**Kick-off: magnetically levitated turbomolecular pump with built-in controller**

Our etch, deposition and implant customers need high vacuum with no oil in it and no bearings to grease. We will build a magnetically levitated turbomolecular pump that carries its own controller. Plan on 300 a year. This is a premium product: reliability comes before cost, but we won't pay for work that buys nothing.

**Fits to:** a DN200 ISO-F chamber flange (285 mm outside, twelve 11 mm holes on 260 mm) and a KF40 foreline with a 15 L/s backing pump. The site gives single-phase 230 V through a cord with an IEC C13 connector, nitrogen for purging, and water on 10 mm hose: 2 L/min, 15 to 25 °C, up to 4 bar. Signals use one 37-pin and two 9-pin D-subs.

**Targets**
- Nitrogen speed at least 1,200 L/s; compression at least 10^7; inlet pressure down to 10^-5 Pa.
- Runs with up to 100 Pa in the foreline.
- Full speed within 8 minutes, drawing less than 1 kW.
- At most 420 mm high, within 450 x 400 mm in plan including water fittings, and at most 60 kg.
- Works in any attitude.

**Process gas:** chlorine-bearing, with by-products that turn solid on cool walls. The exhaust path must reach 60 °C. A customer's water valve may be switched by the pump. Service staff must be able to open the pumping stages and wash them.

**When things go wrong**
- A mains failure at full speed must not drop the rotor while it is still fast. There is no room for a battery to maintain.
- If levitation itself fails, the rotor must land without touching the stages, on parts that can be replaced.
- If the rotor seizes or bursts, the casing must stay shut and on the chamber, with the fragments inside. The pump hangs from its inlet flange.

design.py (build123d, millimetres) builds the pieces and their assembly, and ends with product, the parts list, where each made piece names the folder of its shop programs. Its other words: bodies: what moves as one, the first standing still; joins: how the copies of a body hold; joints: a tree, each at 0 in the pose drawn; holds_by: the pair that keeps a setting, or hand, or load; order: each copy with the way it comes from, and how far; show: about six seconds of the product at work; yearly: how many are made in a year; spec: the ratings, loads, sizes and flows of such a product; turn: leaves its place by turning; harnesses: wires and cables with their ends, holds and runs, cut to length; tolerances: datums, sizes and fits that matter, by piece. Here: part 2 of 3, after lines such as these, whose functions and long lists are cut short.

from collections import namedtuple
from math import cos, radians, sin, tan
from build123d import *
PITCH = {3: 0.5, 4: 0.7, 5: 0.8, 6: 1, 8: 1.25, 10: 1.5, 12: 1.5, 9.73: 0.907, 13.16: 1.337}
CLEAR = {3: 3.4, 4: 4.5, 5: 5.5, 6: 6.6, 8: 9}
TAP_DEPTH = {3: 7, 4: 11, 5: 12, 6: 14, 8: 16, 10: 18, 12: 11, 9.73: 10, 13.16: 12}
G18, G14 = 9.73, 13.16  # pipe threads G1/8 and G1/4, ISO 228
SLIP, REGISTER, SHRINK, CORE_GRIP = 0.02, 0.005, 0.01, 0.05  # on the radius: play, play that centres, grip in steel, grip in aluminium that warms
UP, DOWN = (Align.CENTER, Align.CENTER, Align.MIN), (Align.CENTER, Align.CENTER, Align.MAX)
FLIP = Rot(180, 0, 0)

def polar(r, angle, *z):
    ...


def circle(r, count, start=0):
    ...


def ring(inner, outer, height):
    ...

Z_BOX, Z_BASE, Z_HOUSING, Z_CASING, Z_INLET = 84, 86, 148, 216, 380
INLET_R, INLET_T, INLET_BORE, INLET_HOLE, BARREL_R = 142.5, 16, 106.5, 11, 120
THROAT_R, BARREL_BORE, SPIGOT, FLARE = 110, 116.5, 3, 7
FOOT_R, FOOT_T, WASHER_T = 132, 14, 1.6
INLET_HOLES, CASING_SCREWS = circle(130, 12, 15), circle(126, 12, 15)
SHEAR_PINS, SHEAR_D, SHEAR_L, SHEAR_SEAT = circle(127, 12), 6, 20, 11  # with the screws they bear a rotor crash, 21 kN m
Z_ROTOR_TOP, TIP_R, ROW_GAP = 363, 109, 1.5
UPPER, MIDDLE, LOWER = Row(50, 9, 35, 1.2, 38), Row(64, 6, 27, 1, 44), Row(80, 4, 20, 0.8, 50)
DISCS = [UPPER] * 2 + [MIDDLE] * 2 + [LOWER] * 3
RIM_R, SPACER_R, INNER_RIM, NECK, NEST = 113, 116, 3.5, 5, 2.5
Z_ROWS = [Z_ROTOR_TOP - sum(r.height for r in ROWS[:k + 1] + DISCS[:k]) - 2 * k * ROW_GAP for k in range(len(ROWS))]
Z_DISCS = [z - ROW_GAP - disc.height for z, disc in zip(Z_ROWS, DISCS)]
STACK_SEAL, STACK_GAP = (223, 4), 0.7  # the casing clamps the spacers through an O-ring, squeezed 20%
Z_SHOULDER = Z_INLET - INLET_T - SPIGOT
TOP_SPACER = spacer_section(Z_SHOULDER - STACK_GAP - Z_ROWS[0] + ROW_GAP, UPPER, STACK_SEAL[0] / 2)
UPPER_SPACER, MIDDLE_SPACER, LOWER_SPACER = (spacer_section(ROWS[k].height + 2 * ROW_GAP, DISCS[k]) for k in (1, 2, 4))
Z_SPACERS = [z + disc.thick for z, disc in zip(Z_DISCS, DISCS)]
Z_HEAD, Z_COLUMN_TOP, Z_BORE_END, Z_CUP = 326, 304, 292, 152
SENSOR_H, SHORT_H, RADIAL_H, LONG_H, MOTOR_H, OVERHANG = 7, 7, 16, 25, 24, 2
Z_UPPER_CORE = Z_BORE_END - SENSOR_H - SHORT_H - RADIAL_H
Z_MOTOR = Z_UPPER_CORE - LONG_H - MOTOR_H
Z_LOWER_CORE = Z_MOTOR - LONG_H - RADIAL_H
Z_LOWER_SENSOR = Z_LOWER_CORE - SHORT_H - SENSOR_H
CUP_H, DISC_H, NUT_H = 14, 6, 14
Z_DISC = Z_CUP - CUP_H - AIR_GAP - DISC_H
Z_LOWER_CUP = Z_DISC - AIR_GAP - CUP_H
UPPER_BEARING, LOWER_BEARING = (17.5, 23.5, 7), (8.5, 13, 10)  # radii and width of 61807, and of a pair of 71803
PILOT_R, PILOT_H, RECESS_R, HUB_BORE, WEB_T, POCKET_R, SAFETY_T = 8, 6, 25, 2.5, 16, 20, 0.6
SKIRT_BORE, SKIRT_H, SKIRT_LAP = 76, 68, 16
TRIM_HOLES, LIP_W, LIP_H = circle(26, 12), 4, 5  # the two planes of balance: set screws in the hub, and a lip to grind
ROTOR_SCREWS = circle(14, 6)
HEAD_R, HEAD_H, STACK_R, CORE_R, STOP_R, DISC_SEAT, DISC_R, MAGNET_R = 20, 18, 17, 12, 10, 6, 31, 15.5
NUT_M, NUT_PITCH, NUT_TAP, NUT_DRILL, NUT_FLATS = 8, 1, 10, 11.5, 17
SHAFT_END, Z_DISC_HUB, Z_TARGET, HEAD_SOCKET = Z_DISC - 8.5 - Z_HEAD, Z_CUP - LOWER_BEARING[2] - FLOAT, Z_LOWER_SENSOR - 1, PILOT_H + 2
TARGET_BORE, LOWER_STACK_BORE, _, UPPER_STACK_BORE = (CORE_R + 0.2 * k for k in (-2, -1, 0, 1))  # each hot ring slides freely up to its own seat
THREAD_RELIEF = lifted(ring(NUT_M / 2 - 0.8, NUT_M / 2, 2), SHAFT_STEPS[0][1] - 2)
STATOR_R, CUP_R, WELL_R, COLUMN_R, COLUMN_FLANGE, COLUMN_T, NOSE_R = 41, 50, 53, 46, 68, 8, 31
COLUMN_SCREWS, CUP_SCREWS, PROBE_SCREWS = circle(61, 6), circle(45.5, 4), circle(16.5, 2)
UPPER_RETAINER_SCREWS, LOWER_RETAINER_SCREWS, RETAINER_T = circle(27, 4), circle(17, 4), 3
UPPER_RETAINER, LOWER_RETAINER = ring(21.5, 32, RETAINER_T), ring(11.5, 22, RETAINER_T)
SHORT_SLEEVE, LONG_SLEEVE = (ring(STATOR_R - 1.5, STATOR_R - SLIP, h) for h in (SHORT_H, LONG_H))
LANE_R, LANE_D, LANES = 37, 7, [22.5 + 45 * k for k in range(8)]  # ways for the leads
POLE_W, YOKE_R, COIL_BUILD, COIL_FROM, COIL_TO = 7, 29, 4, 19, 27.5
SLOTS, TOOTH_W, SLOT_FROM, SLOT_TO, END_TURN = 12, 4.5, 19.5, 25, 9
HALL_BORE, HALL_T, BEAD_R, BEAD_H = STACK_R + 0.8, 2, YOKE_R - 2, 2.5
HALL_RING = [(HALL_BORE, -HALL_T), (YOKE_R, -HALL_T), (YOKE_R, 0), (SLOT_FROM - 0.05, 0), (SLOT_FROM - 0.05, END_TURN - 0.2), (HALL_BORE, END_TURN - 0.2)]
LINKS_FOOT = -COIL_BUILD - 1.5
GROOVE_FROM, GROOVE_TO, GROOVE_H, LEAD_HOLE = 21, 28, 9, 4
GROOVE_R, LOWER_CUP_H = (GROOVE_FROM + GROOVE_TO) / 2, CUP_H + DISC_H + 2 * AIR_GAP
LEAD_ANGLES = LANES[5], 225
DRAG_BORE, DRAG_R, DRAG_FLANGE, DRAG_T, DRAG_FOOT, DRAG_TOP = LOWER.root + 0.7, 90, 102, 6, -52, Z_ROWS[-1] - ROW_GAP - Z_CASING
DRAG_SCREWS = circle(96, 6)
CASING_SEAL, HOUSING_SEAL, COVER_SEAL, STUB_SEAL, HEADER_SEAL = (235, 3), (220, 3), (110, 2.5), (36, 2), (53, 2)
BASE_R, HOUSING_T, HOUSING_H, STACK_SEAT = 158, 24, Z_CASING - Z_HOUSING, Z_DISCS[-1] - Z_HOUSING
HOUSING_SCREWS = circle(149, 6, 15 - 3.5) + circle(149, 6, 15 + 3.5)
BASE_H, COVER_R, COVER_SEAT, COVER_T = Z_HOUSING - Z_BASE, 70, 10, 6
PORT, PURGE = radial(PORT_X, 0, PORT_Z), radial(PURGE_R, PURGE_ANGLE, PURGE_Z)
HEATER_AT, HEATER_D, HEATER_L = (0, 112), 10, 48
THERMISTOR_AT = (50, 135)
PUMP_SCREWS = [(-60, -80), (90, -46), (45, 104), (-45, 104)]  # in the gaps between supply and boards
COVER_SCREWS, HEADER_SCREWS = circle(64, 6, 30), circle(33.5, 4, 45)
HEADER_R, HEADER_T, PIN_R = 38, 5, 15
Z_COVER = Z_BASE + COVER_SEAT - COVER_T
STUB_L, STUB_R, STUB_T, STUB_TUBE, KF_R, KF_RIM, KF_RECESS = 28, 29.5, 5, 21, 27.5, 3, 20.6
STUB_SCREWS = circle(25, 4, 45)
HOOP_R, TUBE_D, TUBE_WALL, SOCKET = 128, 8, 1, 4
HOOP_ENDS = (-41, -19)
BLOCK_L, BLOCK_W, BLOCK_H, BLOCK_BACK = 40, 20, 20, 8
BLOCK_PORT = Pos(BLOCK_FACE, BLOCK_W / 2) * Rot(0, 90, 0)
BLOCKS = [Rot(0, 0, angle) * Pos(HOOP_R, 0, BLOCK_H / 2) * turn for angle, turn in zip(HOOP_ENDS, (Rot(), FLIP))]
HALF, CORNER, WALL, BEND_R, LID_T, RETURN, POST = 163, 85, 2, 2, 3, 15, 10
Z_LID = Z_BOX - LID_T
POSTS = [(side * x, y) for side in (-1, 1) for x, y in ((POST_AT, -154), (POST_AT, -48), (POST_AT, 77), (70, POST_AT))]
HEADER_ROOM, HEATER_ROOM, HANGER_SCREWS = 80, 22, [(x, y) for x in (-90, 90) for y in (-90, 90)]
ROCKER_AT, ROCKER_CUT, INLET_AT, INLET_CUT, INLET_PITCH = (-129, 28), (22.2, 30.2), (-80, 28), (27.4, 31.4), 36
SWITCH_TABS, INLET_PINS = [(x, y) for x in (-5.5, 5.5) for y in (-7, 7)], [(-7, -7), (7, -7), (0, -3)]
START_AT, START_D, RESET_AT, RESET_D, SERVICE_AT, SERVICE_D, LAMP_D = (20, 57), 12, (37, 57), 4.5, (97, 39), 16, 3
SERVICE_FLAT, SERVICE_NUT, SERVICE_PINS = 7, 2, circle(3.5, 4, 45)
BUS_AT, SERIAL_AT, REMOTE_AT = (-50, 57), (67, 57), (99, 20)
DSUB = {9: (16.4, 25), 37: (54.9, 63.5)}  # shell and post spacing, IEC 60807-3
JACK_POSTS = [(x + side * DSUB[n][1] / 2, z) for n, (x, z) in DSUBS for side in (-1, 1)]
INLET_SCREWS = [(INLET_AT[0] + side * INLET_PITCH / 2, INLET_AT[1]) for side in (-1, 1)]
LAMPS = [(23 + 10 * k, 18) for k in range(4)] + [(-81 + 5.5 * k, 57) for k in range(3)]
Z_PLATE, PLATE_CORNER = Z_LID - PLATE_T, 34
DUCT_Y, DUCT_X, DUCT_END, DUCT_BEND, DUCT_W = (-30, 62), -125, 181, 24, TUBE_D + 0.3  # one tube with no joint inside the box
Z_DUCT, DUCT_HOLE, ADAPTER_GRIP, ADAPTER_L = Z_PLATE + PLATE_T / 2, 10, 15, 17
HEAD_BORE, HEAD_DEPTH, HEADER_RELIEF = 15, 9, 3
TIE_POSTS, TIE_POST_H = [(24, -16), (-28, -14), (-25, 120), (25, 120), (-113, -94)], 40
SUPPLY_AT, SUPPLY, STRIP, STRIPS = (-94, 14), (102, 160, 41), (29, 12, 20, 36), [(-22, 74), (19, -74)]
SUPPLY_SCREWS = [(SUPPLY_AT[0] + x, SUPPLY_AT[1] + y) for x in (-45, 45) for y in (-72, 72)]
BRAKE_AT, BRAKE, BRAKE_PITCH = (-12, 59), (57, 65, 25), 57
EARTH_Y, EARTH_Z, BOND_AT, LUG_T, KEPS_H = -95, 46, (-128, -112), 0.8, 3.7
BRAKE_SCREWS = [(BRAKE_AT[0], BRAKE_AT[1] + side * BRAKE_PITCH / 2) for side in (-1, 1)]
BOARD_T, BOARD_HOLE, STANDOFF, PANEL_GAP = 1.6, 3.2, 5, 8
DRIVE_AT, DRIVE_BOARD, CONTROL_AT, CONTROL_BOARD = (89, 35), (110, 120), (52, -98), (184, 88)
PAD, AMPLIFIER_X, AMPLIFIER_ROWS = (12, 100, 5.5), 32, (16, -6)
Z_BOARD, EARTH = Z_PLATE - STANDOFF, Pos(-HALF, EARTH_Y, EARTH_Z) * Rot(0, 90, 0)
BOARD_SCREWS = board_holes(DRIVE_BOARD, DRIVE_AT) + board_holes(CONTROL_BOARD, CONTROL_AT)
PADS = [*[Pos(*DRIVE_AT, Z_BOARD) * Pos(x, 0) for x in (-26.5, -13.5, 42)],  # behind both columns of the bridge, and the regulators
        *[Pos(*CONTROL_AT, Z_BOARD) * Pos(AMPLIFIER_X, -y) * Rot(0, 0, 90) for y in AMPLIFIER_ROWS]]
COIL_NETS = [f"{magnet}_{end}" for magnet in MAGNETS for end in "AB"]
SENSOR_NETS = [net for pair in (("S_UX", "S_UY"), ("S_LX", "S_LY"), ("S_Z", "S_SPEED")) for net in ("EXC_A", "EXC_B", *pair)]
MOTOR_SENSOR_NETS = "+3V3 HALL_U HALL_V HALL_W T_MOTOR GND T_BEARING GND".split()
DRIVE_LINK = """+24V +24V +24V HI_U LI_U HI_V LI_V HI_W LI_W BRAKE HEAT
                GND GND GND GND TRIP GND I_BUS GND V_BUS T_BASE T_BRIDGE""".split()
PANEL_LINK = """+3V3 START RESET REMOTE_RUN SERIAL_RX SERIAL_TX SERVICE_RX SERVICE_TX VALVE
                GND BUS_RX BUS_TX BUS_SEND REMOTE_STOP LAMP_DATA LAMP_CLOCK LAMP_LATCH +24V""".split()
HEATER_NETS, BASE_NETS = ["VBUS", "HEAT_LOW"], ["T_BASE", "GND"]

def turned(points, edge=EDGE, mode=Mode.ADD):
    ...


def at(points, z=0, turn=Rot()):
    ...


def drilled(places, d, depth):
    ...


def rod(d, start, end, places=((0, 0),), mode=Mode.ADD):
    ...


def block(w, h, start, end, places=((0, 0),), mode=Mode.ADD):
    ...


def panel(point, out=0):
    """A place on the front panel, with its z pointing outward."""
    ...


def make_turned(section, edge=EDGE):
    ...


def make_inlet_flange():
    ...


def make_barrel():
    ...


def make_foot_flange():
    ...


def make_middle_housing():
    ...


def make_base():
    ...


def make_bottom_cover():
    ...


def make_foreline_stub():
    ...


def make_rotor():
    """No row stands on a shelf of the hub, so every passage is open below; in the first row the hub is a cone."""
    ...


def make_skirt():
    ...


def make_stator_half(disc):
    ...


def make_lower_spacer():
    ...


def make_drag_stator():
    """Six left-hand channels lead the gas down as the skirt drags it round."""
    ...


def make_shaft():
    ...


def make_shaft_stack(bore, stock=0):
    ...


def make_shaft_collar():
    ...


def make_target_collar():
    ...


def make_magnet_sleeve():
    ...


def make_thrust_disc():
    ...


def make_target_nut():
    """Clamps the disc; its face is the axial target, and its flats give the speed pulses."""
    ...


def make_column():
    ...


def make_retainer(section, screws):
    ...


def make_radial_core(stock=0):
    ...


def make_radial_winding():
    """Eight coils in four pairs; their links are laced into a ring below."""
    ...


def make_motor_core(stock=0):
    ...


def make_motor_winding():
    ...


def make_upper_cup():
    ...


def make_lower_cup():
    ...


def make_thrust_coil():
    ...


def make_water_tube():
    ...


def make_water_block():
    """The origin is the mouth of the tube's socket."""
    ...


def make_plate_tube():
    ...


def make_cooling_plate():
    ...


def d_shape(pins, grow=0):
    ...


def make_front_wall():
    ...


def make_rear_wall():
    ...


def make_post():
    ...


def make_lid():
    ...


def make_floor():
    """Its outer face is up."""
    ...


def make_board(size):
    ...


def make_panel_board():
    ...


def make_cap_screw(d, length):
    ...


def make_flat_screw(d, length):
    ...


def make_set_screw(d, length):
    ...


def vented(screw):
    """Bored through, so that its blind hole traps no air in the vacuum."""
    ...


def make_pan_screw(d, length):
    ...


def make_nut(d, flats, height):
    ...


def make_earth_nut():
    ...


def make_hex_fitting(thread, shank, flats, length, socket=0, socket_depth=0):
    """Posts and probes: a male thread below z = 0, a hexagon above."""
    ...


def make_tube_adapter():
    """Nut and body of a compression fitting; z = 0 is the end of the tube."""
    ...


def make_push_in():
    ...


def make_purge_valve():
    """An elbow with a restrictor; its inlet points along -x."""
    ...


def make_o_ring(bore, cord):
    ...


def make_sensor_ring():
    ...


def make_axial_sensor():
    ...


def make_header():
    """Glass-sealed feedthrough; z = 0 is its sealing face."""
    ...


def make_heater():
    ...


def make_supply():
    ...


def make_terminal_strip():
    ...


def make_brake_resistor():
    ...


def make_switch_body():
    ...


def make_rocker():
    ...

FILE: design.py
def make_mains_inlet():
    """IEC 60320 C14 with a fuse drawer."""
    with BuildPart() as part:
        with BuildSketch() as flange:
            Polygon((-23, 0), (-14, -17), (14, -17), (23, 0), (14, 17), (-14, 17), align=None)
            fillet(flange.vertices(), 4)
        extrude(amount=3)
        block(INLET_CUT[0] - 0.4, INLET_CUT[1] - 0.4, -20, 0)
        block(24, 8, 3, 4, [(0, 10)])
        with BuildSketch(Plane.XY.offset(3)):
            Polygon((-12, -13), (12, -13), (12, -1), (8, 3), (-8, 3), (-12, -1), align=None)
        extrude(amount=-17, mode=Mode.SUBTRACT)
        block(2, 4, -14, -1, INLET_PINS)
        block(0.8, 6.3, -28, -20, INLET_PINS)
        drilled(at(circle(INLET_PITCH / 2, 2), 3), CLEAR[3], 3)
    return part.part


def make_cord_clip():
    side = INLET_PITCH / 2
    with BuildPart() as part:
        with BuildLine():
            FilletPolyline((-side, -2.6, 0.6), (-side, -25, 0.6), (side, -25, 0.6), (side, -2.6, 0.6), radius=3)
        with BuildSketch(Plane((-side, -2.6, 0.6), z_dir=(0, -1, 0))):
            Circle(0.55)
        sweep()
        rod(6.4, 0, 1.2, circle(side, 2))
        drilled(at(circle(side, 2), 1.2), CLEAR[3], 1.2)
    return part.part


def make_dsub_shell(pins):
    spacing = DSUB[pins][1]
    with BuildPart() as part:
        block(spacing + 6, 12.5, -PANEL_GAP, -WALL)
        extrude(Pos(0, 0, -WALL) * d_shape(pins), 6)
        extrude(Pos(0, 0, -WALL) * d_shape(pins, -0.5), 6, mode=Mode.SUBTRACT)
        drilled(at(circle(spacing / 2, 2), -WALL), 3, 5.5)
    return part.part


def make_dsub_insert(pins):
    rows = ((pins // 2 + 1, 1.42), (pins // 2, -1.42))
    with BuildPart() as part:
        extrude(Pos(0, 0, -WALL) * d_shape(pins, -0.5), 6)
        drilled(at([(2.77 * (k - (n - 1) / 2), y) for n, y in rows for k in range(n)], 6 - WALL), 1.1, 4)
    return part.part


def make_tact_switch(size):
    with BuildPart() as part:
        block(size, size, -PANEL_GAP, -4)
        rod(3.1, -7, -4, mode=Mode.SUBTRACT)
    return part.part


def make_button(d):
    return make_turned([(0, -6.5), (1.5, -6.5), (1.5, -3), (d / 2, -3), (d / 2, 0), (0, 0)], 0.3)


def make_service_socket():
    with BuildPart() as part:
        rod(SERVICE_D, -WALL, 7)
        block(2, SERVICE_D, -WALL, 7, [(SERVICE_FLAT + 1, 0)], Mode.SUBTRACT)
        rod(SERVICE_D + 4, -PANEL_GAP, -WALL)
        drilled(at(SERVICE_PINS, 7), 1.2, 6)
    return part.part


def make_service_nut():
    with BuildPart() as part:
        turned(ring(SERVICE_D / 2, 10, SERVICE_NUT), 0)
        block(1.6, 2, 0, SERVICE_NUT, circle(10, 2), Mode.SUBTRACT)
    return part.part


def make_dust_cap():
    with BuildPart() as part:
        turned([(SERVICE_D / 2, SERVICE_NUT), (10.5, SERVICE_NUT), (10.5, 10), (0, 10), (0, 7), (SERVICE_D / 2, 7)], 0.8)
        with BuildSketch(Plane.XY.offset(SERVICE_NUT + 1)):  # the tether, folded to one side
            with Locations((13, 0)):
                SlotOverall(22, 11)
            with Locations((16, 0)):
                SlotOverall(9, 4, mode=Mode.SUBTRACT)
            Circle(10, mode=Mode.SUBTRACT)
        extrude(amount=3)
    return part.part


def seal_place(seal, z, way=-1):
    return Pos(0, 0, z + way * 0.375 * seal[1])


def stator_places(disc):
    heights = [z for d, z in zip(DISCS, Z_DISCS) if d is disc]
    return [Pos(0, 0, z) * Rot(0, 0, 90 * k + turn) for k, z in enumerate(heights) for turn in (0, 180)]


def copies(piece, places):
    return [place * piece for place in places]


def levels(*heights):
    return [Pos(0, 0, z) for z in heights]


ON_BASE, ON_PLATE = Pos(0, 0, Z_BASE), Pos(0, 0, Z_PLATE)
DUCT_PORTS = [Pos(DUCT_END, y, Z_DUCT) * Rot(0, 90, 0) for y in DUCT_Y]
WATER_PORTS = [ON_BASE * p * BLOCK_PORT for p in BLOCKS] + [p * Pos(0, 0, ADAPTER_L) for p in DUCT_PORTS]

if __name__ == "__main__":
    assembly = Compound(children=[
        ON_BASE * make_base(),  # Base-1
        Pos(0, 0, Z_HOUSING) * make_middle_housing(),  # Middle housing-1
        Pos(0, 0, Z_CASING) * make_foot_flange(),  # Foot flange-1
        Pos(0, 0, Z_CASING + FOOT_T - SPIGOT) * make_barrel(),  # Barrel-1
        Pos(0, 0, Z_INLET - INLET_T) * make_inlet_flange(),  # Inlet flange-1
        Pos(0, 0, Z_COVER) * make_bottom_cover(),  # Bottom cover-1
        ON_BASE * PORT * make_foreline_stub(),  # Foreline stub-1
        Pos(0, 0, Z_HEAD) * make_rotor(),  # Rotor-1
        Pos(0, 0, Z_ROWS[-1] - SKIRT_H) * make_skirt(),  # Skirt-1
        *copies(make_stator_half(UPPER), stator_places(UPPER)),  # Upper stator half
        *copies(make_stator_half(MIDDLE), stator_places(MIDDLE)),  # Middle stator half
        *copies(make_stator_half(LOWER), stator_places(LOWER)),  # Lower stator half
        Pos(0, 0, Z_SPACERS[0]) * make_turned(TOP_SPACER, 0.4),  # Top spacer-1
        Pos(0, 0, Z_SPACERS[1]) * make_turned(UPPER_SPACER, 0.4),  # Upper spacer-1
        *copies(make_turned(MIDDLE_SPACER, 0.4), levels(*Z_SPACERS[2:4])),  # Middle spacer
        *copies(make_lower_spacer(), levels(*Z_SPACERS[4:])),  # Lower spacer
        Pos(0, 0, Z_CASING) * make_drag_stator(),  # Drag stator-1
        Pos(0, 0, Z_HEAD) * make_shaft(),  # Shaft-1
        Pos(0, 0, Z_UPPER_CORE - OVERHANG) * make_shaft_stack(UPPER_STACK_BORE),  # Upper shaft stack-1
        Pos(0, 0, Z_LOWER_CORE - OVERHANG) * make_shaft_stack(LOWER_STACK_BORE),  # Lower shaft stack-1
        *copies(make_shaft_collar(), levels(*[z - LONG_H + OVERHANG for z in (Z_UPPER_CORE, Z_MOTOR)])),  # Shaft collar
        Pos(0, 0, Z_TARGET) * make_target_collar(),  # Target collar-1
        Pos(0, 0, Z_MOTOR - OVERHANG) * make_turned(ring(CORE_R + SHRINK + SLIP, MAGNET_R, MOTOR_H + 2 * OVERHANG), 0),  # Ring magnet-1
        Pos(0, 0, Z_MOTOR - OVERHANG) * make_magnet_sleeve(),  # Magnet sleeve-1
        Pos(0, 0, Z_DISC) * make_thrust_disc(),  # Thrust disc-1
        Pos(0, 0, Z_DISC - NUT_H) * make_target_nut(),  # Target nut-1
        Pos(0, 0, Z_HOUSING) * make_column(),  # Column-1
        *copies(make_sensor_ring(), levels(Z_BORE_END - SENSOR_H, Z_LOWER_SENSOR)),  # Radial sensor
        *copies(make_turned(SHORT_SLEEVE, 0.3), levels(Z_UPPER_CORE + RADIAL_H, Z_LOWER_CORE - SHORT_H)),  # Short sleeve
        *copies(make_turned(LONG_SLEEVE, 0.3), levels(Z_MOTOR + MOTOR_H, Z_MOTOR - LONG_H)),  # Long sleeve
        *copies(make_radial_core(), levels(Z_UPPER_CORE, Z_LOWER_CORE)),  # Radial core
        *copies(make_radial_winding(), levels(Z_UPPER_CORE, Z_LOWER_CORE)),  # Radial winding
        Pos(0, 0, Z_MOTOR) * make_motor_core(),  # Motor core-1
        Pos(0, 0, Z_MOTOR) * make_motor_winding(),  # Motor winding-1
        Pos(0, 0, Z_MOTOR - END_TURN) * make_turned(HALL_RING, 0),  # Hall sensor ring-1
        Pos(*polar(BEAD_R, LANES[4], Z_UPPER_CORE + LINKS_FOOT)) * Cylinder(2, BEAD_H, align=DOWN),  # Bearing thermistor-1
        Pos(0, 0, Z_COLUMN_TOP - UPPER_BEARING[2]) * make_turned(ring(*UPPER_BEARING)),  # Upper touchdown bearing-1
        Pos(0, 0, Z_CUP - LOWER_BEARING[2]) * make_turned(ring(*LOWER_BEARING), 0.3),  # Lower touchdown bearing-1
        Pos(0, 0, Z_COLUMN_TOP) * make_retainer(UPPER_RETAINER, UPPER_RETAINER_SCREWS),  # Upper retainer-1
        Pos(0, 0, Z_CUP) * make_retainer(LOWER_RETAINER, LOWER_RETAINER_SCREWS),  # Lower retainer-1
        Pos(0, 0, Z_CUP - CUP_H) * make_upper_cup(),  # Upper cup-1
        Pos(0, 0, Z_LOWER_CUP) * make_lower_cup(),  # Lower cup-1
        *copies(make_thrust_coil(), levels(Z_CUP - CUP_H + 1, Z_LOWER_CUP + CUP_H - GROOVE_H)),  # Thrust coil
        Pos(0, 0, Z_LOWER_CUP) * make_axial_sensor(),  # Axial sensor-1
        Pos(0, 0, Z_COVER) * make_header(),  # Feedthrough-1
        seal_place(CASING_SEAL, Z_CASING) * make_o_ring(*CASING_SEAL),  # Casing O-ring-1
        Pos(0, 0, Z_SHOULDER - (STACK_GAP + NEST) / 2) * make_o_ring(*STACK_SEAL),  # Stack O-ring-1
        seal_place(HOUSING_SEAL, Z_HOUSING) * make_o_ring(*HOUSING_SEAL),  # Housing O-ring-1
        seal_place(COVER_SEAL, Z_BASE + COVER_SEAT, 1) * make_o_ring(*COVER_SEAL),  # Cover O-ring-1
        seal_place(HEADER_SEAL, Z_COVER) * make_o_ring(*HEADER_SEAL),  # Feedthrough O-ring-1
        ON_BASE * PORT * seal_place(STUB_SEAL, 0, 1) * make_o_ring(*STUB_SEAL),  # Stub O-ring-1
        Pos(0, 0, Z_BASE + BLOCK_H / 2) * make_water_tube(),  # Water tube-1
        *copies(make_water_block(), [ON_BASE * p for p in BLOCKS]),  # Water block
        *copies(make_push_in(), WATER_PORTS),  # Water fitting
        *copies(make_turned([(5, 12), (6.9, 12), (6.9, 15), (6, 15), (6, 22), (8.5, 22), (8.5, 28), (5, 28)], 0.3), WATER_PORTS),  # Release collet
        Pos(0, 0, Z_DUCT) * make_plate_tube(),  # Plate tube-1
        *copies(make_tube_adapter(), DUCT_PORTS),  # Tube adapter
        ON_BASE * PURGE * make_purge_valve(),  # Purge fitting-1
        Pos(*HEATER_AT, Z_BASE) * FLIP * make_heater(),  # Heater-1
        Pos(*THERMISTOR_AT, Z_BASE) * FLIP * make_hex_fitting(6, 10, 10, 5),  # Base thermistor-1
        *copies(make_turned(ring(CLEAR[8] / 2, 12, Z_BASE - Z_BOX), 0), at(PUMP_SCREWS, Z_BOX)),  # Insulating washer
        Pos(0, 0, Z_LID) * make_lid(),  # Lid-1
        ON_PLATE * make_cooling_plate(),  # Cooling plate-1
        Location() * make_front_wall(),  # Front wall-1
        Location() * make_rear_wall(),  # Rear wall-1
        *copies(make_post(), at(POSTS, LID_T)),  # Post
        Pos(0, 0, LID_T) * Rot(0, 180, 0) * make_floor(),  # Floor-1
        Pos(*SUPPLY_AT, Z_PLATE) * FLIP * make_supply(),  # Power supply-1
        *copies(make_terminal_strip(), [Pos(*SUPPLY_AT, Z_PLATE) * FLIP * p for p in at(STRIPS)]),  # Terminal strip
        Pos(*BRAKE_AT, Z_PLATE) * FLIP * make_brake_resistor(),  # Brake resistor-1
        Pos(*DRIVE_AT, Z_BOARD) * FLIP * make_board(DRIVE_BOARD),  # Drive board-1
        Pos(*CONTROL_AT, Z_BOARD) * FLIP * make_board(CONTROL_BOARD),  # Control board-1
        panel((0, 0), -PANEL_GAP - BOARD_T) * make_panel_board(),  # Panel board-1
        *copies(Box(*PAD, align=UP), PADS),  # Thermal pad
        *copies(make_hex_fitting(4, 8, 7, TIE_POST_H, 4, 8), at(TIE_POSTS, Z_PLATE, FLIP)),  # Tie post
        panel(ROCKER_AT) * make_switch_body(),  # Mains switch-1
        panel(ROCKER_AT) * make_rocker(),  # Rocker-1
        panel(INLET_AT) * make_mains_inlet(),  # Mains inlet-1
        panel(INLET_AT, 3) * make_cord_clip(),  # Cord clip-1
        panel(BUS_AT) * make_dsub_shell(9),  # Bus socket-1
        panel(BUS_AT) * make_dsub_insert(9),  # Bus insert-1
        panel(SERIAL_AT) * make_dsub_shell(9),  # Serial socket-1
        panel(SERIAL_AT) * make_dsub_insert(9),  # Serial insert-1
        panel(REMOTE_AT) * make_dsub_shell(37),  # Remote socket-1
        panel(REMOTE_AT) * make_dsub_insert(37),  # Remote insert-1
        panel(SERVICE_AT) * make_service_socket(),  # Service socket-1
        panel(SERVICE_AT) * make_service_nut(),  # Service nut-1
        panel(SERVICE_AT) * make_dust_cap(),  # Dust cap-1
        panel(START_AT) * make_tact_switch(12),  # Start switch-1
        panel(START_AT) * make_button(START_D),  # Start button-1
        panel(RESET_AT) * make_tact_switch(6),  # Reset switch-1
        panel(RESET_AT) * make_button(RESET_D),  # Reset button-1
        *copies(make_turned([(0, 0), (2.2, 0), (2.2, 5), (LAMP_D / 2, 5), (LAMP_D / 2, 8.5), (0, 8.5)]), [panel(p, -PANEL_GAP) for p in LAMPS]),  # Lamp
        *copies(make_hex_fitting(3, 6, 4.8, 4.5, 3, 3.5), [panel(p) for p in JACK_POSTS]),  # Jack post
        *copies(make_turned(ring(BOARD_HOLE / 2, 3, STANDOFF), 0), at(BOARD_SCREWS, Z_PLATE, FLIP)),  # Standoff
        *copies(make_pan_screw(3, 12), at(BOARD_SCREWS, Z_BOARD - BOARD_T, FLIP)),  # Board screw
        *copies(make_turned(ring(3.1, 5, WASHER_T), 0), at(CASING_SCREWS, Z_CASING + FOOT_T) + at(HOUSING_SCREWS, Z_HOUSING + HOUSING_T)),  # Lock washer
        *copies(make_cap_screw(6, 25), at(CASING_SCREWS, Z_CASING + FOOT_T + WASHER_T)),  # Casing screw
        *copies(make_turned(ring(0, SHEAR_D / 2, SHEAR_L)), at(SHEAR_PINS, Z_CASING - SHEAR_SEAT)),  # Shear pin
        *copies(make_cap_screw(6, 35), at(HOUSING_SCREWS, Z_HOUSING + HOUSING_T + WASHER_T)),  # Housing screw
        *copies(make_turned(ring(2.65, 4.5, SAFETY_T), 0), at(ROTOR_SCREWS, Z_HEAD + WEB_T)),  # Rotor washer
        *copies(vented(make_cap_screw(5, 25)), at(ROTOR_SCREWS, Z_HEAD + WEB_T + SAFETY_T)),  # Rotor screw
        *copies(vented(make_set_screw(4, 6)), at(TRIM_HOLES[:2], Z_ROTOR_TOP - 1)),  # Trim screw
        *copies(vented(make_cap_screw(5, 16)), at(DRAG_SCREWS, Z_CASING + DRAG_T)),  # Drag screw
        *copies(vented(make_cap_screw(5, 16)), at(COLUMN_SCREWS, Z_HOUSING + COLUMN_T)),  # Column screw
        *copies(make_cap_screw(5, 16), at(COVER_SCREWS, Z_COVER, FLIP)),  # Cover screw
        *copies(make_cap_screw(4, 10), at(HEADER_SCREWS, Z_COVER - HEADER_T, FLIP)),  # Feedthrough screw
        *copies(make_cap_screw(4, 12), [ON_BASE * PORT * p for p in at(STUB_SCREWS, STUB_T)]),  # Stub screw
        *copies(vented(make_cap_screw(4, 45)), at(CUP_SCREWS, Z_LOWER_CUP, FLIP)),  # Cup screw
        *copies(vented(make_cap_screw(3, 8)), at(PROBE_SCREWS, Z_LOWER_CUP - 3, FLIP)),  # Sensor screw
        *copies(vented(make_flat_screw(3, 8)), at(UPPER_RETAINER_SCREWS, Z_COLUMN_TOP + RETAINER_T) + at(LOWER_RETAINER_SCREWS, Z_CUP + RETAINER_T)),  # Retainer screw
        *copies(make_cap_screw(8, 30), at(PUMP_SCREWS, Z_PLATE + HEAD_DEPTH, FLIP)),  # Pump screw
        *copies(make_cap_screw(4, 12), at(SUPPLY_SCREWS + BRAKE_SCREWS, Z_PLATE - 4, FLIP)),  # Plate screw
        *copies(make_pan_screw(5, 12), at(POSTS, Z_BOX)),  # Lid screw
        *copies(make_flat_screw(4, 12), at(HANGER_SCREWS, Z_BOX)),  # Hanger screw
        *copies(make_flat_screw(3, 8), at(POSTS, 0, FLIP)),  # Floor screw
        *copies(make_pan_screw(3, 10), [panel(p, 4.2) for p in INLET_SCREWS]),  # Inlet screw
        *copies(make_nut(3, 5.5, 2.4), [panel(p, -WALL - 2.4) * Rot(0, 0, 30) for p in INLET_SCREWS]),  # Inlet nut
        EARTH * Cylinder(2, 12, align=UP),  # Earth stud-1
        *copies(make_earth_nut(), [EARTH * p for p in levels(WALL + LUG_T, WALL + 2 * LUG_T + KEPS_H)]),  # Earth nut
        Pos(*BOND_AT, Z_PLATE - LUG_T) * FLIP * make_cap_screw(4, 8),  # Earth screw-1
    ])


def named(piece, last, first=1):
    return [f"{piece}-{k}" for k in range(first, last + 1)]


def made(material, finish, *names):
    return {name: {"folder": name.lower().replace(" ", "_"), "material": material, "finish": finish} for name in names}


def bought(name, finish, material, grams, *threads):
    return {"bought": name, "finish": finish, "material": material, "grams": grams, "threads": list(threads)}


def thread(male, d, start, end, x=0, pitch=None):
    return {"male": male, "d": d, "pitch": pitch or PITCH.get(d, 0.75), "from": [x, 0, start], "to": [x, 0, end]}


def post_threads(pins):
    return [thread(False, 3, -WALL, -WALL - 5.5, x) for x, _ in circle(DSUB[pins][1] / 2, 2)]


def fits(*seats, faces=()):
    """Round seats with their bands, and the faces that set the rotor's end float."""
    return {"general": "ISO 2768-fH",
            "features": [{"at": [r, 0, z], "size": band, "ra": 0.8} for r, z, band in seats] + [{"at": [r, 0, z], "place": 0.02} for r, z in faces]}


def put(names, way, travel):
    return {"put": [names] if isinstance(names, str) else names, "from": way, "travel": travel}


def wound(name):
    return {"put": [name], "in_place": "wound"}


def group(name, first, *steps):
    return {"group": name, "steps": [{"put": [first]}, *steps]}


ABOVE, BELOW, FRONT, BEHIND, RIGHT = [0, 0, 1], [0, 0, -1], [0, -1, 0], [0, 1, 0], [1, 0, 0]
STAINLESS, ALUMINIUM = "stainless steel 304", "aluminium 6061-T6"
PUSH_IN, ROCKER_SWITCH = "push-in fitting G1/4 with seal, for 10 tube", "two-pole rocker switch 250 V 16 A, 22 x 30"
POWER_UNIT = "enclosed conduction-cooled power supply 230 V to 48 V 750 W"
ENVELOPE = ["Inlet flange-1", "Barrel-1", "Foot flange-1", "Middle housing-1", "Base-1", "Foreline stub-1"]
SHAFT_RINGS = ["Upper shaft stack-1", "Shaft collar-1", "Shaft collar-2", "Lower shaft stack-1", "Target collar-1"]
PANEL_PARTS = ["Bus socket-1", "Serial socket-1", "Remote socket-1", "Service socket-1", "Start switch-1", "Reset switch-1", *named("Lamp", len(LAMPS))]
STACK = [("Lower", 2, "Lower spacer-3"), ("Lower", 1, "Lower spacer-2"), ("Lower", 0, "Lower spacer-1"), ("Middle", 1, "Middle spacer-2"),
         ("Middle", 0, "Middle spacer-1"), ("Upper", 1, "Upper spacer-1"), ("Upper", 0, "Top spacer-1")]
STACKING = [step for name, k, spacer in STACK for step in
            [put(f"{name} stator half-{2 * k + side + 1}", polar(1, 90 * k + 90 + 180 * side, 0), 130) for side in (0, 1)] + [put(spacer, ABOVE, 140)]]
PLUMBING = [put([f"Water fitting-{k + 1}", f"Release collet-{k + 1}"], polar(1, angle, 0), 12) for k, angle in enumerate([*HOOP_ENDS, 0, 0])]


# Wiring
def end(copy, by, point, out, **more):
    return {"on": copy, "by": by, "at": point, "out": out, **more}


def plug(board, ref):
    return {"board": f"{board} board-1", "ref": ref}


def harness(name, after, first, last, nets, size, amps, *via, cover=None, tie=None):
    """Loose wires; or, with no size, screened cables of four cores. A tie holds the bundle to its post, where via says so."""
    colours = ["red", "black", "yellow", "pink", "white", "orange", "violet", "grey"]  # brown and blue are kept for mains
    lengths = iter(CUT_LENGTHS[name])
    way = [item for stop in ("a", *via) for item in ([stop, next(lengths)] if isinstance(stop, str) else [stop])]
    wires = [[net, f"a.{k + 1}", f"b.{k + 1}", f"{size} {colours[k % 8]}", amps] for k, net in enumerate(nets)]
    cores = [[net, str(k + 1), str(k + 1), colours[k % 4], amps] for k, net in enumerate(nets)]
    cables = [{"kind": "4x0.05 screened PTFE cable", "d": 2, "from": "a", "to": "b", "cores": cores[k:k + 4]} for k in range(0, len(nets), 4)]
    return {"name": name, "after": after, "ends": {"a": first, "b": last}, "holds": {"tie": tie} if tie else {},
            "runs": [{"via": [*way, "b"], "dressed": True, **({"cover": cover} if cover else {})}], **({"wires": wires} if size else {"cables": cables})}


def tied(post, beside, z, along):
    x, y = TIE_POSTS[post - 1]
    return {"tie": f"Tie post-{post}", "at": (x + beside[0], y + beside[1], z), "along": along}


def spindle_leads(name, copy, angle, way, out, nets, size="AWG26 PTFE", amps=1.3):
    """Down a lane (in radius and height), then half a turn of slack, so that the feedthrough is soldered outside."""
    rows = (len(nets) + 1) // 2
    start, *points = [polar(r, angle, z) for r, z in way]
    slack = [polar(LANE_R - (LANE_R - PIN_R) * k / 3, angle + 60 * k, Z_ROOM) for k in range(0 if points else 1, 4)]
    cups = Rot(0, 0, angle + 180) * Pos(PIN_R, 0, Z_COVER + 1)
    pins = {str(k + 1): (cups * Pos(2.4 * (k // 2 - (rows - 1) / 2), 2.4 * (k % 2 - 0.5))).position for k in range(len(nets))}
    return harness(name, "Cover screw-1", end(copy, "lead", start, out or polar(1, angle, 0)),
                   end("Feedthrough-1", "solder", cups.position, ABOVE, pins=pins), nets, size, amps, *points, *slack)


def pigtail(angle):
    return end("Feedthrough-1", "lead", polar(12, angle, Z_COVER - HEADER_T - 2), BELOW)


def tab(copy, centre, offset):
    return end(copy, "spade 6.3", (panel(centre) * Pos(*offset, -28)).position, BEHIND, row=ABOVE)


Z_ROOM, Z_TERMINALS = Z_LOWER_CUP - 10, Z_PLATE - 28
DOWN_THE_LANE, SCREENED = [(LANE_R, Z_CUP - CUP_H)], (None, 0.02)  # each screen is bonded to the steel body that its cable comes from
CUT_LENGTHS = {"Motor leads": [196], "Upper magnet leads": [250], "Lower magnet leads": [160], "Hall leads": [195], "Thermistor leads": [248],
               "Upper thrust leads": [160], "Lower thrust leads": [112], "Upper sensor leads": [263], "Lower sensor leads": [136], "Axial sensor leads": [81],
               "Motor": [55], "Magnets": [50, 103], "Sensors": [54, 80], "Motor sensors": [126], "Drive link": [89], "Brake": [68],
               "Heater": [76, 81], "Base thermistor": [132], "48 V": [73, 107], "Panel link": [84]}
SUPPLY_FRONT, SUPPLY_BACK = SUPPLY_AT[1] - SUPPLY[1] / 2, SUPPLY_AT[1] + SUPPLY[1] / 2
HARNESSES = [
    *[spindle_leads(name, copy, LANES[lane], [(YOKE_R, z), (LANE_R, z)] + DOWN_THE_LANE, None, *more) for name, copy, lane, z, *more in (
        ("Motor leads", "Motor winding-1", 0, Z_MOTOR - END_TURN / 2, list("UVW"), "AWG16 PTFE", 11),
        ("Upper magnet leads", "Radial winding-1", 7, Z_UPPER_CORE - COIL_BUILD, COIL_NETS[:8]),
        ("Lower magnet leads", "Radial winding-2", 6, Z_LOWER_CORE - COIL_BUILD, COIL_NETS[8:16]),
        ("Hall leads", "Hall sensor ring-1", 1, Z_MOTOR - END_TURN - HALL_T / 2, MOTOR_SENSOR_NETS[:6], "AWG26 PTFE", 0.02),
        ("Thermistor leads", "Bearing thermistor-1", 4, Z_UPPER_CORE + LINKS_FOOT - BEAD_H / 2, MOTOR_SENSOR_NETS[6:], "AWG26 PTFE", 0.02))],
    spindle_leads("Upper thrust leads", "Thrust coil-1", LEAD_ANGLES[0],
                  [(GROOVE_R, Z_CUP - CUP_H + GROOVE_H), (GROOVE_R, Z_CUP + 3.5), (LANE_R, Z_CUP + 3.5)] + DOWN_THE_LANE, ABOVE, COIL_NETS[16:18]),
    spindle_leads("Lower thrust leads", "Thrust coil-2", LEAD_ANGLES[1], [(GROOVE_R, Z_LOWER_CUP + CUP_H - GROOVE_H), (GROOVE_R, Z_LOWER_CUP - 4)], BELOW, COIL_NETS[18:]),
    *[spindle_leads(name, copy, angle, [(LANE_R - LANE_D / 2, z + 4), (LANE_R, z - 3)] + DOWN_THE_LANE, polar(0.5, angle, -1), nets, *SCREENED)
      for name, copy, angle, z, nets in (("Upper sensor leads", "Radial sensor-1", LANES[3], Z_BORE_END - SENSOR_H, SENSOR_NETS[:4]),
                                         ("Lower sensor leads", "Radial sensor-2", LANES[2], Z_LOWER_SENSOR, SENSOR_NETS[4:8]))],
    spindle_leads("Axial sensor leads", "Axial sensor-1", 135, [(21, Z_LOWER_CUP - 1.5)], polar(1, 215, -0.3), SENSOR_NETS[8:], *SCREENED),
    harness("Motor", "Pump screw-1", pigtail(45), plug("Drive", "J2"), "UVW", "AWG16 PTFE", 11, (9, 8, Z_BOARD - 7), cover="twisted"),
    harness("Magnets", "Pump screw-1", pigtail(-35), plug("Control", "J2"), COIL_NETS, "AWG24 PTFE", 1.3, "tie", (20, -20, 12), (60, -60, 12),
            cover="braid", tie=tied(1, (-7, 3), 35, BELOW)),
    harness("Sensors", "Pump screw-1", pigtail(180), plug("Control", "J3"), SENSOR_NETS, *SCREENED, "tie", (-21, -22, 13), (-18, -56, 13),
            tie=tied(2, (6.5, 0), 35, BELOW)),
    harness("Motor sensors", "Pump screw-1", pigtail(-110), plug("Control", "J6"), MOTOR_SENSOR_NETS, "AWG26 PTFE", 0.02, (-4, -14, 20), (10, -60, 20), cover="braid"),
    harness("Drive link", "Board screw-1", plug("Drive", "J5"), plug("Control", "J1"), DRIVE_LINK, "AWG24", 0.7, (117, -11, 15), (115, -63, 15)),
    harness("Brake", "Board screw-1", end("Brake resistor-1", "lead", (*BRAKE_AT, Z_PLATE - BRAKE[2]), BELOW), plug("Drive", "J3"),
            ["VBUS", "BRAKE_LOW"], "AWG16 PTFE", 9.5, (*BRAKE_AT, 24), (21, 57, 24), (21, 57, 47)),
    harness("Heater", "Pump screw-1", end("Heater-1", "lead", (*HEATER_AT, Z_BASE - 8), BELOW), plug("Drive", "J4"), HEATER_NETS, "AWG20 PTFE", 3.2,
            (*HEATER_AT, 26), "tie", (90, 90, 24), cover="sleeve", tie=tied(4, (0, -5.5), 24, RIGHT)),
    harness("Base thermistor", "Pump screw-1", end("Base thermistor-1", "lead", (*THERMISTOR_AT, Z_BASE - 5), BELOW), plug("Drive", "J6"), BASE_NETS, "AWG26 PTFE", 0.02,
            (*THERMISTOR_AT, 32), (110, 92, 32), cover="sleeve"),
    harness("48 V", "Board screw-1", end("Terminal strip-2", "ferrule", (-75, SUPPLY_BACK, Z_TERMINALS), BEHIND, row=RIGHT, pitch=8), plug("Drive", "J1"),
            ["GND", "+48V"], "AWG14 silicone", 15, (-75, 126, Z_TERMINALS), "tie", (30, 128, 42), (59, 124, 47), tie=tied(3, (0, 6.5), 36, RIGHT)),
    harness("Panel link", "Board screw-1", plug("Panel", "J1"), plug("Control", "J4"), PANEL_LINK, "AWG26", 0.3, (0, -116, 16), (40, -118, 16)),
    {"name": "Mains", "after": "Board screw-1", "holds": {"tie": tied(5, (-7, 0), 33, BEHIND)},
     "ends": {**{net: tab("Mains inlet-1", INLET_AT, pin) for net, pin in zip(("l", "n", "pe"), INLET_PINS)},
              **{name: tab("Mains switch-1", ROCKER_AT, pin) for name, pin in zip(("n_in", "n_out", "l_in", "l_out"), SWITCH_TABS)},
              **{name: end("Terminal strip-1", "ferrule", (x, SUPPLY_FRONT, Z_TERMINALS), FRONT) for name, x in (("ps_pe", -125), ("ps_n", -116), ("ps_l", -107))},
              "stud": end("Earth stud-1", "ring M4", (WALL - HALF, EARTH_Y, EARTH_Z), BELOW, row=RIGHT),
              "star": end("Earth stud-1", "ring M4", (WALL + LUG_T + KEPS_H - HALF, EARTH_Y, EARTH_Z), FRONT, row=RIGHT),
              "pump": end("Earth screw-1", "ring M4", (*BOND_AT, Z_PLATE), FRONT, row=BELOW)},
     "runs": [["l", 56, "l_in"], ["n", 86, "n_in"], ["l_out", 31, "tie"], ["n_out", 36, "tie"], ["tie", 28, "ps_l"], ["tie", 24, "ps_n"],
              ["pe", 125, (-110, -85, 12), "stud"], ["star", 76, "ps_pe"], ["star", 60, "pump"]],
     "wires": [[net, f"{a}.1", f"{b}.1", f"1 mm2 {colour} 600 V", amps] for net, a, b, colour, amps in (
         ("L", "l", "l_in", "brown", 4), ("N", "n", "n_in", "blue", 4), ("L1", "l_out", "ps_l", "brown", 4), ("N1", "n_out", "ps_n", "blue", 4),
         ("PE", "pe", "stud", "green-yellow", 0), ("PE", "star", "ps_pe", "green-yellow", 0), ("PE", "star", "pump", "green-yellow", 0))]},
]

product = {
    "name": "Magnetically levitated turbomolecular pump",
    "yearly": 300,
    "pieces": {
        **made(STAINLESS, "polished stainless steel", "Inlet flange", "Barrel", "Foot flange", "Foreline stub"),
        **made(STAINLESS, "stainless steel", "Water tube", "Plate tube", "Water block", "Upper retainer", "Lower retainer"),
        **made(ALUMINIUM, "aluminium", "Bottom cover", "Short sleeve", "Long sleeve", "Cooling plate", "Post"),
        **made("aluminium 5052-H32", "nickel", "Upper stator half", "Middle stator half", "Lower stator half"),
        **made(ALUMINIUM, "#d4d5da nickel", "Base", "Middle housing"),
        **made(ALUMINIUM, "nickel", "Column", "Drag stator", "Upper spacer", "Middle spacer", "Lower spacer", "Top spacer"),
        **made("aluminium 7075-T6", "nickel", "Rotor"),
        **made("filament-wound GRP", "black plastic", "Skirt"),
        **made("aluminium 5052-H32", "aluminium", "Front wall", "Rear wall", "Lid", "Floor"),
        **made("alloy steel 42CrMo4", "nickel", "Thrust disc", "Shaft collar", "Target collar"),
        **made("mild steel S235", "nickel", "Upper cup", "Lower cup"),
        **made("nickel alloy 625", "nickel", "Magnet sleeve"),
        **made("electrical steel NO20", "steel", "Upper shaft stack", "Lower shaft stack", "Radial core", "Motor core"),  # the sheets are coated with bonding varnish
        **made("copper winding", "copper", "Radial winding", "Motor winding", "Thrust coil"),
        **made("FR4", "green plastic", "Drive board", "Control board", "Panel board"),
        "Shaft": {"folder": "shaft", "material": "alloy steel 42CrMo4", "finish": "nickel", "threads": [thread(True, NUT_M, SHAFT_END, THREAD_RELIEF[0][1], pitch=NUT_PITCH)]},

        "Target nut": {"folder": "target_nut", "material": "alloy steel 42CrMo4", "finish": "nickel", "threads": [thread(False, NUT_M, NUT_H, NUT_H - NUT_TAP, pitch=NUT_PITCH)]},
        "Ring magnet": bought("SmCo ring magnet 31 x 24.06 x 28, ground to h6, two poles across", "nickel", "magnet SmCo", 70),
        "Upper touchdown bearing": bought("hybrid ceramic ball bearing 61807, 35 x 47 x 7, dry, full complement", "steel", "stainless steel 440C", 27),
        "Lower touchdown bearing": bought("hybrid ceramic angular contact bearing pair 71803, 17 x 26 x 10, dry, ground to width", "steel", "stainless steel 440C", 16),
        "Radial sensor": bought("inductive two-axis position sensor ring 82 x 7, 3.3 V 0.05 W, with leads", "black plastic", STAINLESS, 110),  # coils potted in a steel ring
        "Axial sensor": bought("inductive axial position and speed sensor 42 x 3, 3.3 V 0.05 W, with leads", "steel", STAINLESS, 20),
        "Hall sensor ring": bought("commutation sensor ring 58 x 35.6: three Hall latches at 120 degrees and an NTC thermistor, 3.3 V 0.03 W, potted, with leads",
                                   "black plastic", "cast epoxy", 8),
        "Bearing thermistor": bought("NTC thermistor 10 k, glass bead in a ceramic cap 4 x 2.5, with leads", "white plastic", "ceramic Al2O3", 0.2),
        "Base thermistor": bought("screw-in NTC thermistor 10 k, M6 x 10, with leads", "stainless steel", STAINLESS, 6, thread(True, 6, 0, -10)),
        "Feedthrough": bought("hermetic feedthrough, 43 glass-sealed pins (3 of 15 A), solder cups inside, leads outside, O-ring flange 76", "stainless steel", STAINLESS, 170),
        "Casing O-ring": {"bought": "ORING %gx%g" % CASING_SEAL, "material": "rubber FKM"},
        "Stack O-ring": {"bought": "ORING %gx%g" % STACK_SEAL, "material": "rubber FKM"},
        "Housing O-ring": {"bought": "ORING %gx%g" % HOUSING_SEAL, "material": "rubber FKM"},
        "Cover O-ring": {"bought": "ORING %gx%g" % COVER_SEAL, "material": "rubber FKM"},
        "Feedthrough O-ring": {"bought": "ORING %gx%g" % HEADER_SEAL, "material": "rubber FKM"},
        "Stub O-ring": {"bought": "ORING %gx%g" % STUB_SEAL, "material": "rubber FKM"},
        "Water fitting": bought(PUSH_IN, "stainless steel", "stainless steel 316", 22, thread(True, G14, 0, -9)),
        "Release collet": bought(PUSH_IN, "black plastic", "acetal (POM)", 2),
        "Tube adapter": bought("compression fitting, 8 tube to G1/4 female, with nut and ferrules", "stainless steel", "stainless steel 316", 45,
                               thread(False, G14, ADAPTER_L, ADAPTER_L - TAP_DEPTH[G14])),
        "Purge fitting": bought("purge elbow G1/8 with seal, check valve and 20 sccm restrictor", "stainless steel", "stainless steel 316", 35, thread(True, G18, 0, -7)),
        "Heater": bought("screw-in cartridge heater M12, 48 V 150 W, with thermal fuse", "stainless steel", STAINLESS, 40, thread(True, 12, 0, -8)),
        "Power supply": bought(POWER_UNIT, "aluminium", "aluminium 5052-H32", 900),
        "Terminal strip": bought(POWER_UNIT, "black plastic", "PA6 V0", 8),
        "Brake resistor": bought("thick-film brake resistor 5.6 ohm 600 W for a cold plate, 57 x 65 x 25, with leads", "aluminium", "aluminium 6063-T6", 90),
        "Thermal pad": bought("soft thermal gap pad 12 x 100 x 5.5, 6 W/mK", "grey rubber", "silicone", 18),
        "Insulating washer": bought("insulating washer 9 x 24 x 2, glass epoxy", "#30342c plastic", "G10 laminate", 1.5),
        "Tie post": bought("nylon hexagon pillar M4 x 40, male and female", "white plastic", "PA6 V0", 2, thread(True, 4, 0, -8)),
        "Mains switch": bought(ROCKER_SWITCH, "black plastic", "PA6 V0", 14),
        "Rocker": bought(ROCKER_SWITCH, "#d8404c plastic", "PC V0", 3),
        "Mains inlet": bought("IEC C14 inlet with fuse 250 V T6.3 A", "black plastic", "PA6 V0", 20),
        "Cord clip": bought("wire cord retaining clip for a C14 inlet", "stainless steel", STAINLESS, 1),
        "Bus socket": bought("D-sub 9 fieldbus socket, straight, for boards", "nickel", "steel DC01", 6, *post_threads(9)),
        "Bus insert": bought("D-sub 9 fieldbus socket, straight, for boards", "#d8d0dc plastic", "PBT-GF30", 2),
        "Serial socket": bought("D-sub 9 socket, straight, for boards", "nickel", "steel DC01", 6, *post_threads(9)),
        "Serial insert": bought("D-sub 9 socket, straight, for boards", "black plastic", "PBT-GF30", 2),
        "Remote socket": bought("D-sub 37 socket, straight, for boards", "nickel", "steel DC01", 14, *post_threads(37)),
        "Remote insert": bought("D-sub 37 socket, straight, for boards", "black plastic", "PBT-GF30", 6),
        "Service socket": bought("M16 round socket, 4 pins, rear-mounted, for boards", "nickel", "brass C360", 14, thread(True, SERVICE_D, 7, -WALL)),
        "Service nut": bought("slotted ring nut M16 x 0.75", "nickel", "brass C360", 2, thread(False, SERVICE_D, 0, SERVICE_NUT)),
        "Dust cap": bought("M16 dust cap with tether", "#23232b plastic", "PA6", 3, thread(False, SERVICE_D, SERVICE_NUT, 7)),
        "Start switch": bought("tact switch 12 x 12, 4 N, with round cap", "black plastic", "PA6", 1),
        "Start button": bought("tact switch 12 x 12, 4 N, with round cap", "#2456b4 plastic", "ABS", 1),
        "Reset switch": bought("tact switch 6 x 6, 4 N, with round cap", "black plastic", "PA6", 0.5),
        "Reset button": bought("tact switch 6 x 6, 4 N, with round cap", "#e02848 plastic", "ABS", 0.2),
        "Lamp": bought("LED 3 mm green on a 5 mm spacer, 2 V 5 mA", "#8f9a94 plastic", "cast epoxy", 0.3),
        "Lock washer": bought("DIN 7980 lock washer M6, stainless", "stainless steel", "stainless spring steel 301", 0.6),  # drawn closed and flat
        "Rotor washer": bought("serrated conical lock washer M5, 5.3 x 9 x 0.6", "stainless steel", "stainless spring steel 301", 0.2),  # drawn flat
        "Jack post": bought("D-sub jack post M3 x 6", "nickel", "brass C360", 1, thread(True, 3, 0, -6)),
        "Standoff": bought("round spacer 3.2 x 6 x 5", "nickel", "brass C360", 0.9),
        "Earth nut": bought("M4 nut with captive toothed lock washer", "stainless steel", STAINLESS, 1, thread(False, 4, KEPS_H, 0)),
        **{name: {"bought": size, "material": STAINLESS, "finish": "stainless steel"} for name, size in {
            "Casing screw": "ISO4762 M6x25 A4-80", "Housing screw": "ISO4762 M6x35 A4-80", "Shear pin": "ISO2338 6x20", "Rotor screw": "ISO4762 M5x25 vented",
            "Trim screw": "ISO4026 M4x6 vented", "Drag screw": "ISO4762 M5x16 vented", "Column screw": "ISO4762 M5x16 vented", "Cup screw": "ISO4762 M4x45 vented",
            "Sensor screw": "ISO4762 M3x8 vented", "Retainer screw": "ISO10642 M3x8 vented", "Cover screw": "ISO4762 M5x16",
            "Feedthrough screw": "ISO4762 M4x10", "Stub screw": "ISO4762 M4x12", "Pump screw": "ISO4762 M8x30", "Plate screw": "ISO4762 M4x12",
            "Lid screw": "ISO7045 M5x12", "Hanger screw": "ISO10642 M4x12", "Floor screw": "ISO10642 M3x8", "Board screw": "ISO7045 M3x12",
            "Inlet screw": "ISO7045 M3x10", "Inlet nut": "ISO4032 M3", "Earth stud": "STUD M4x12", "Earth screw": "ISO4762 M4x8"}.items()},
    },
    "bodies": {
        "frame": [],
        "rotor": ["Rotor-1", "Skirt-1", "Shaft-1", *SHAFT_RINGS, "Ring magnet-1", "Magnet sleeve-1",
                  "Thrust disc-1", "Target nut-1", *named("Rotor washer", 6), *named("Rotor screw", 6), *named("Trim screw", 2)],
        "rocker": ["Rocker-1"], "start": ["Start button-1"], "reset": ["Reset button-1"],
    },
    "joins": [
        ["Barrel-1", "Inlet flange-1", "weld"], ["Barrel-1", "Foot flange-1", "weld"],  # TIG from the inside, in grooves; then bored flush
        ["Front wall-1", "Rear wall-1", "weld"],  # TIG, ground flush
        *[[f"Post-{k}", "Front wall-1" if k % 4 else "Rear wall-1", "weld"] for k in range(1, 9)],
        ["Skirt-1", "Rotor-1", "glue"], ["Ring magnet-1", "Shaft-1", "glue"], ["Magnet sleeve-1", "Ring magnet-1", "press"],  # the sleeve is shrunk on hot
        *[[name, "Shaft-1", "press"] for name in SHAFT_RINGS + ["Rotor-1"]],  # shrunk together hot
        *[[name, "Rotor-1", "glue"] for name in named("Trim screw", 2)],  # locked with vacuum epoxy where balancing puts them
        *[[name, "Middle housing-1", "press"] for name in named("Shear pin", len(SHEAR_PINS))],
        ["Target nut-1", "Shaft-1", "glue"],  # thread lock, since running up and braking twist it both ways
        *[[name, "Column-1", "press"] for name in named("Radial core", 2) + ["Motor core-1"]],  # shrunk into the heated column
        *[[name, "Column-1", "glue"] for name in named("Radial sensor", 2)],
        ["Hall sensor ring-1", "Motor winding-1", "glue"], ["Bearing thermistor-1", "Radial winding-1", "glue"],  # the ring is set to the slots in a jig
        ["Radial winding-1", "Radial core-1", "glue"], ["Radial winding-2", "Radial core-2", "glue"], ["Motor winding-1", "Motor core-1", "glue"],
        ["Thrust coil-1", "Upper cup-1", "glue"], ["Thrust coil-2", "Lower cup-1", "glue"],  # all five on liners, in impregnating resin
        *[[name, "Water tube-1", "solder"] for name in named("Water block", 2)],  # silver-brazed by torch
        *[[name, "Base-1", "glue"] for name in named("Water block", 2) + ["Water tube-1"]], ["Plate tube-1", "Cooling plate-1", "glue"],  # bedded in heat-conducting epoxy
        *[[name, "Plate tube-1", "crimp"] for name in named("Tube adapter", 2)],  # the nut swages the ferrules onto the tube
        ["Mains switch-1", "Front wall-1", "snap"],
        ["Earth stud-1", "Front wall-1", "press"],  # self-clinching, its head left off
        *[[name, "Cooling plate-1", "glue"] for name in named("Thermal pad", len(PADS))],  # held by their own tack and by the boards
        *[[name, "Panel board-1", "solder"] for name in PANEL_PARTS],
    ],
    "joints": [
        {"name": "rotor", "type": "hinge", "on": "frame", "moves": "rotor", "at": [0, 0, Z_MOTOR], "axis": ABOVE},  # floats in its magnets
        {"name": "mains", "type": "hinge", "on": "frame", "moves": "rocker", "at": panel(ROCKER_AT, 1).position, "axis": RIGHT, "range": [-18, 0],
         "holds_by": ["Rocker-1", "Mains switch-1"]},
        {"name": "start", "type": "slide", "on": "frame", "moves": "start", "at": panel(START_AT).position, "axis": BEHIND, "range": [0, 0.3]},
        {"name": "reset", "type": "slide", "on": "frame", "moves": "reset", "at": panel(RESET_AT).position, "axis": BEHIND, "range": [0, 0.3]},
    ],
    "order": [
        group("casing", "Foot flange-1", put("Barrel-1", ABOVE, 10), put("Inlet flange-1", ABOVE, 10)),
        group("water loop", "Water tube-1", put("Water block-1", polar(1, HOOP_ENDS[0] + 90, 0), SOCKET + 0.1), put("Water block-2", polar(1, HOOP_ENDS[1] - 90, 0), SOCKET + 0.1)),
        group("upper magnet", "Radial core-1", wound("Radial winding-1"), put("Bearing thermistor-1", BELOW, 5)),
        group("motor", "Motor core-1", wound("Motor winding-1"), put("Hall sensor ring-1", BELOW, 12)),
        group("lower magnet", "Radial core-2", wound("Radial winding-2")),
        group("sleeved magnet", "Ring magnet-1", put("Magnet sleeve-1", ABOVE, 30)),
        # Once its rings are on, the shaft's tracks for magnets and sensors are skimmed true to its journals
        group("shaft", "Shaft-1", *[put(name, BELOW, 170) for name in (*SHAFT_RINGS[:2], "@sleeved magnet", *SHAFT_RINGS[2:])]),
        group("bell", "Rotor-1", put("Skirt-1", BELOW, 25)),
        # The whole rotor is balanced in two planes to G2.5, 3 g mm, with its disc and nut; only these two come off again, marked
        group("balanced rotor", "@shaft", put("@bell", ABOVE, 180), put(named("Rotor washer", 6), ABOVE, 25), put(named("Rotor screw", 6), ABOVE, 50),
              put(named("Trim screw", 2), ABOVE, 10)),
        group("upper cup", "Upper cup-1", put("Thrust coil-1", BELOW, 12), put("Lower touchdown bearing-1", ABOVE, 12), put("Lower retainer-1", ABOVE, 5),
              put(named("Retainer screw", 8, 5), ABOVE, 12)),
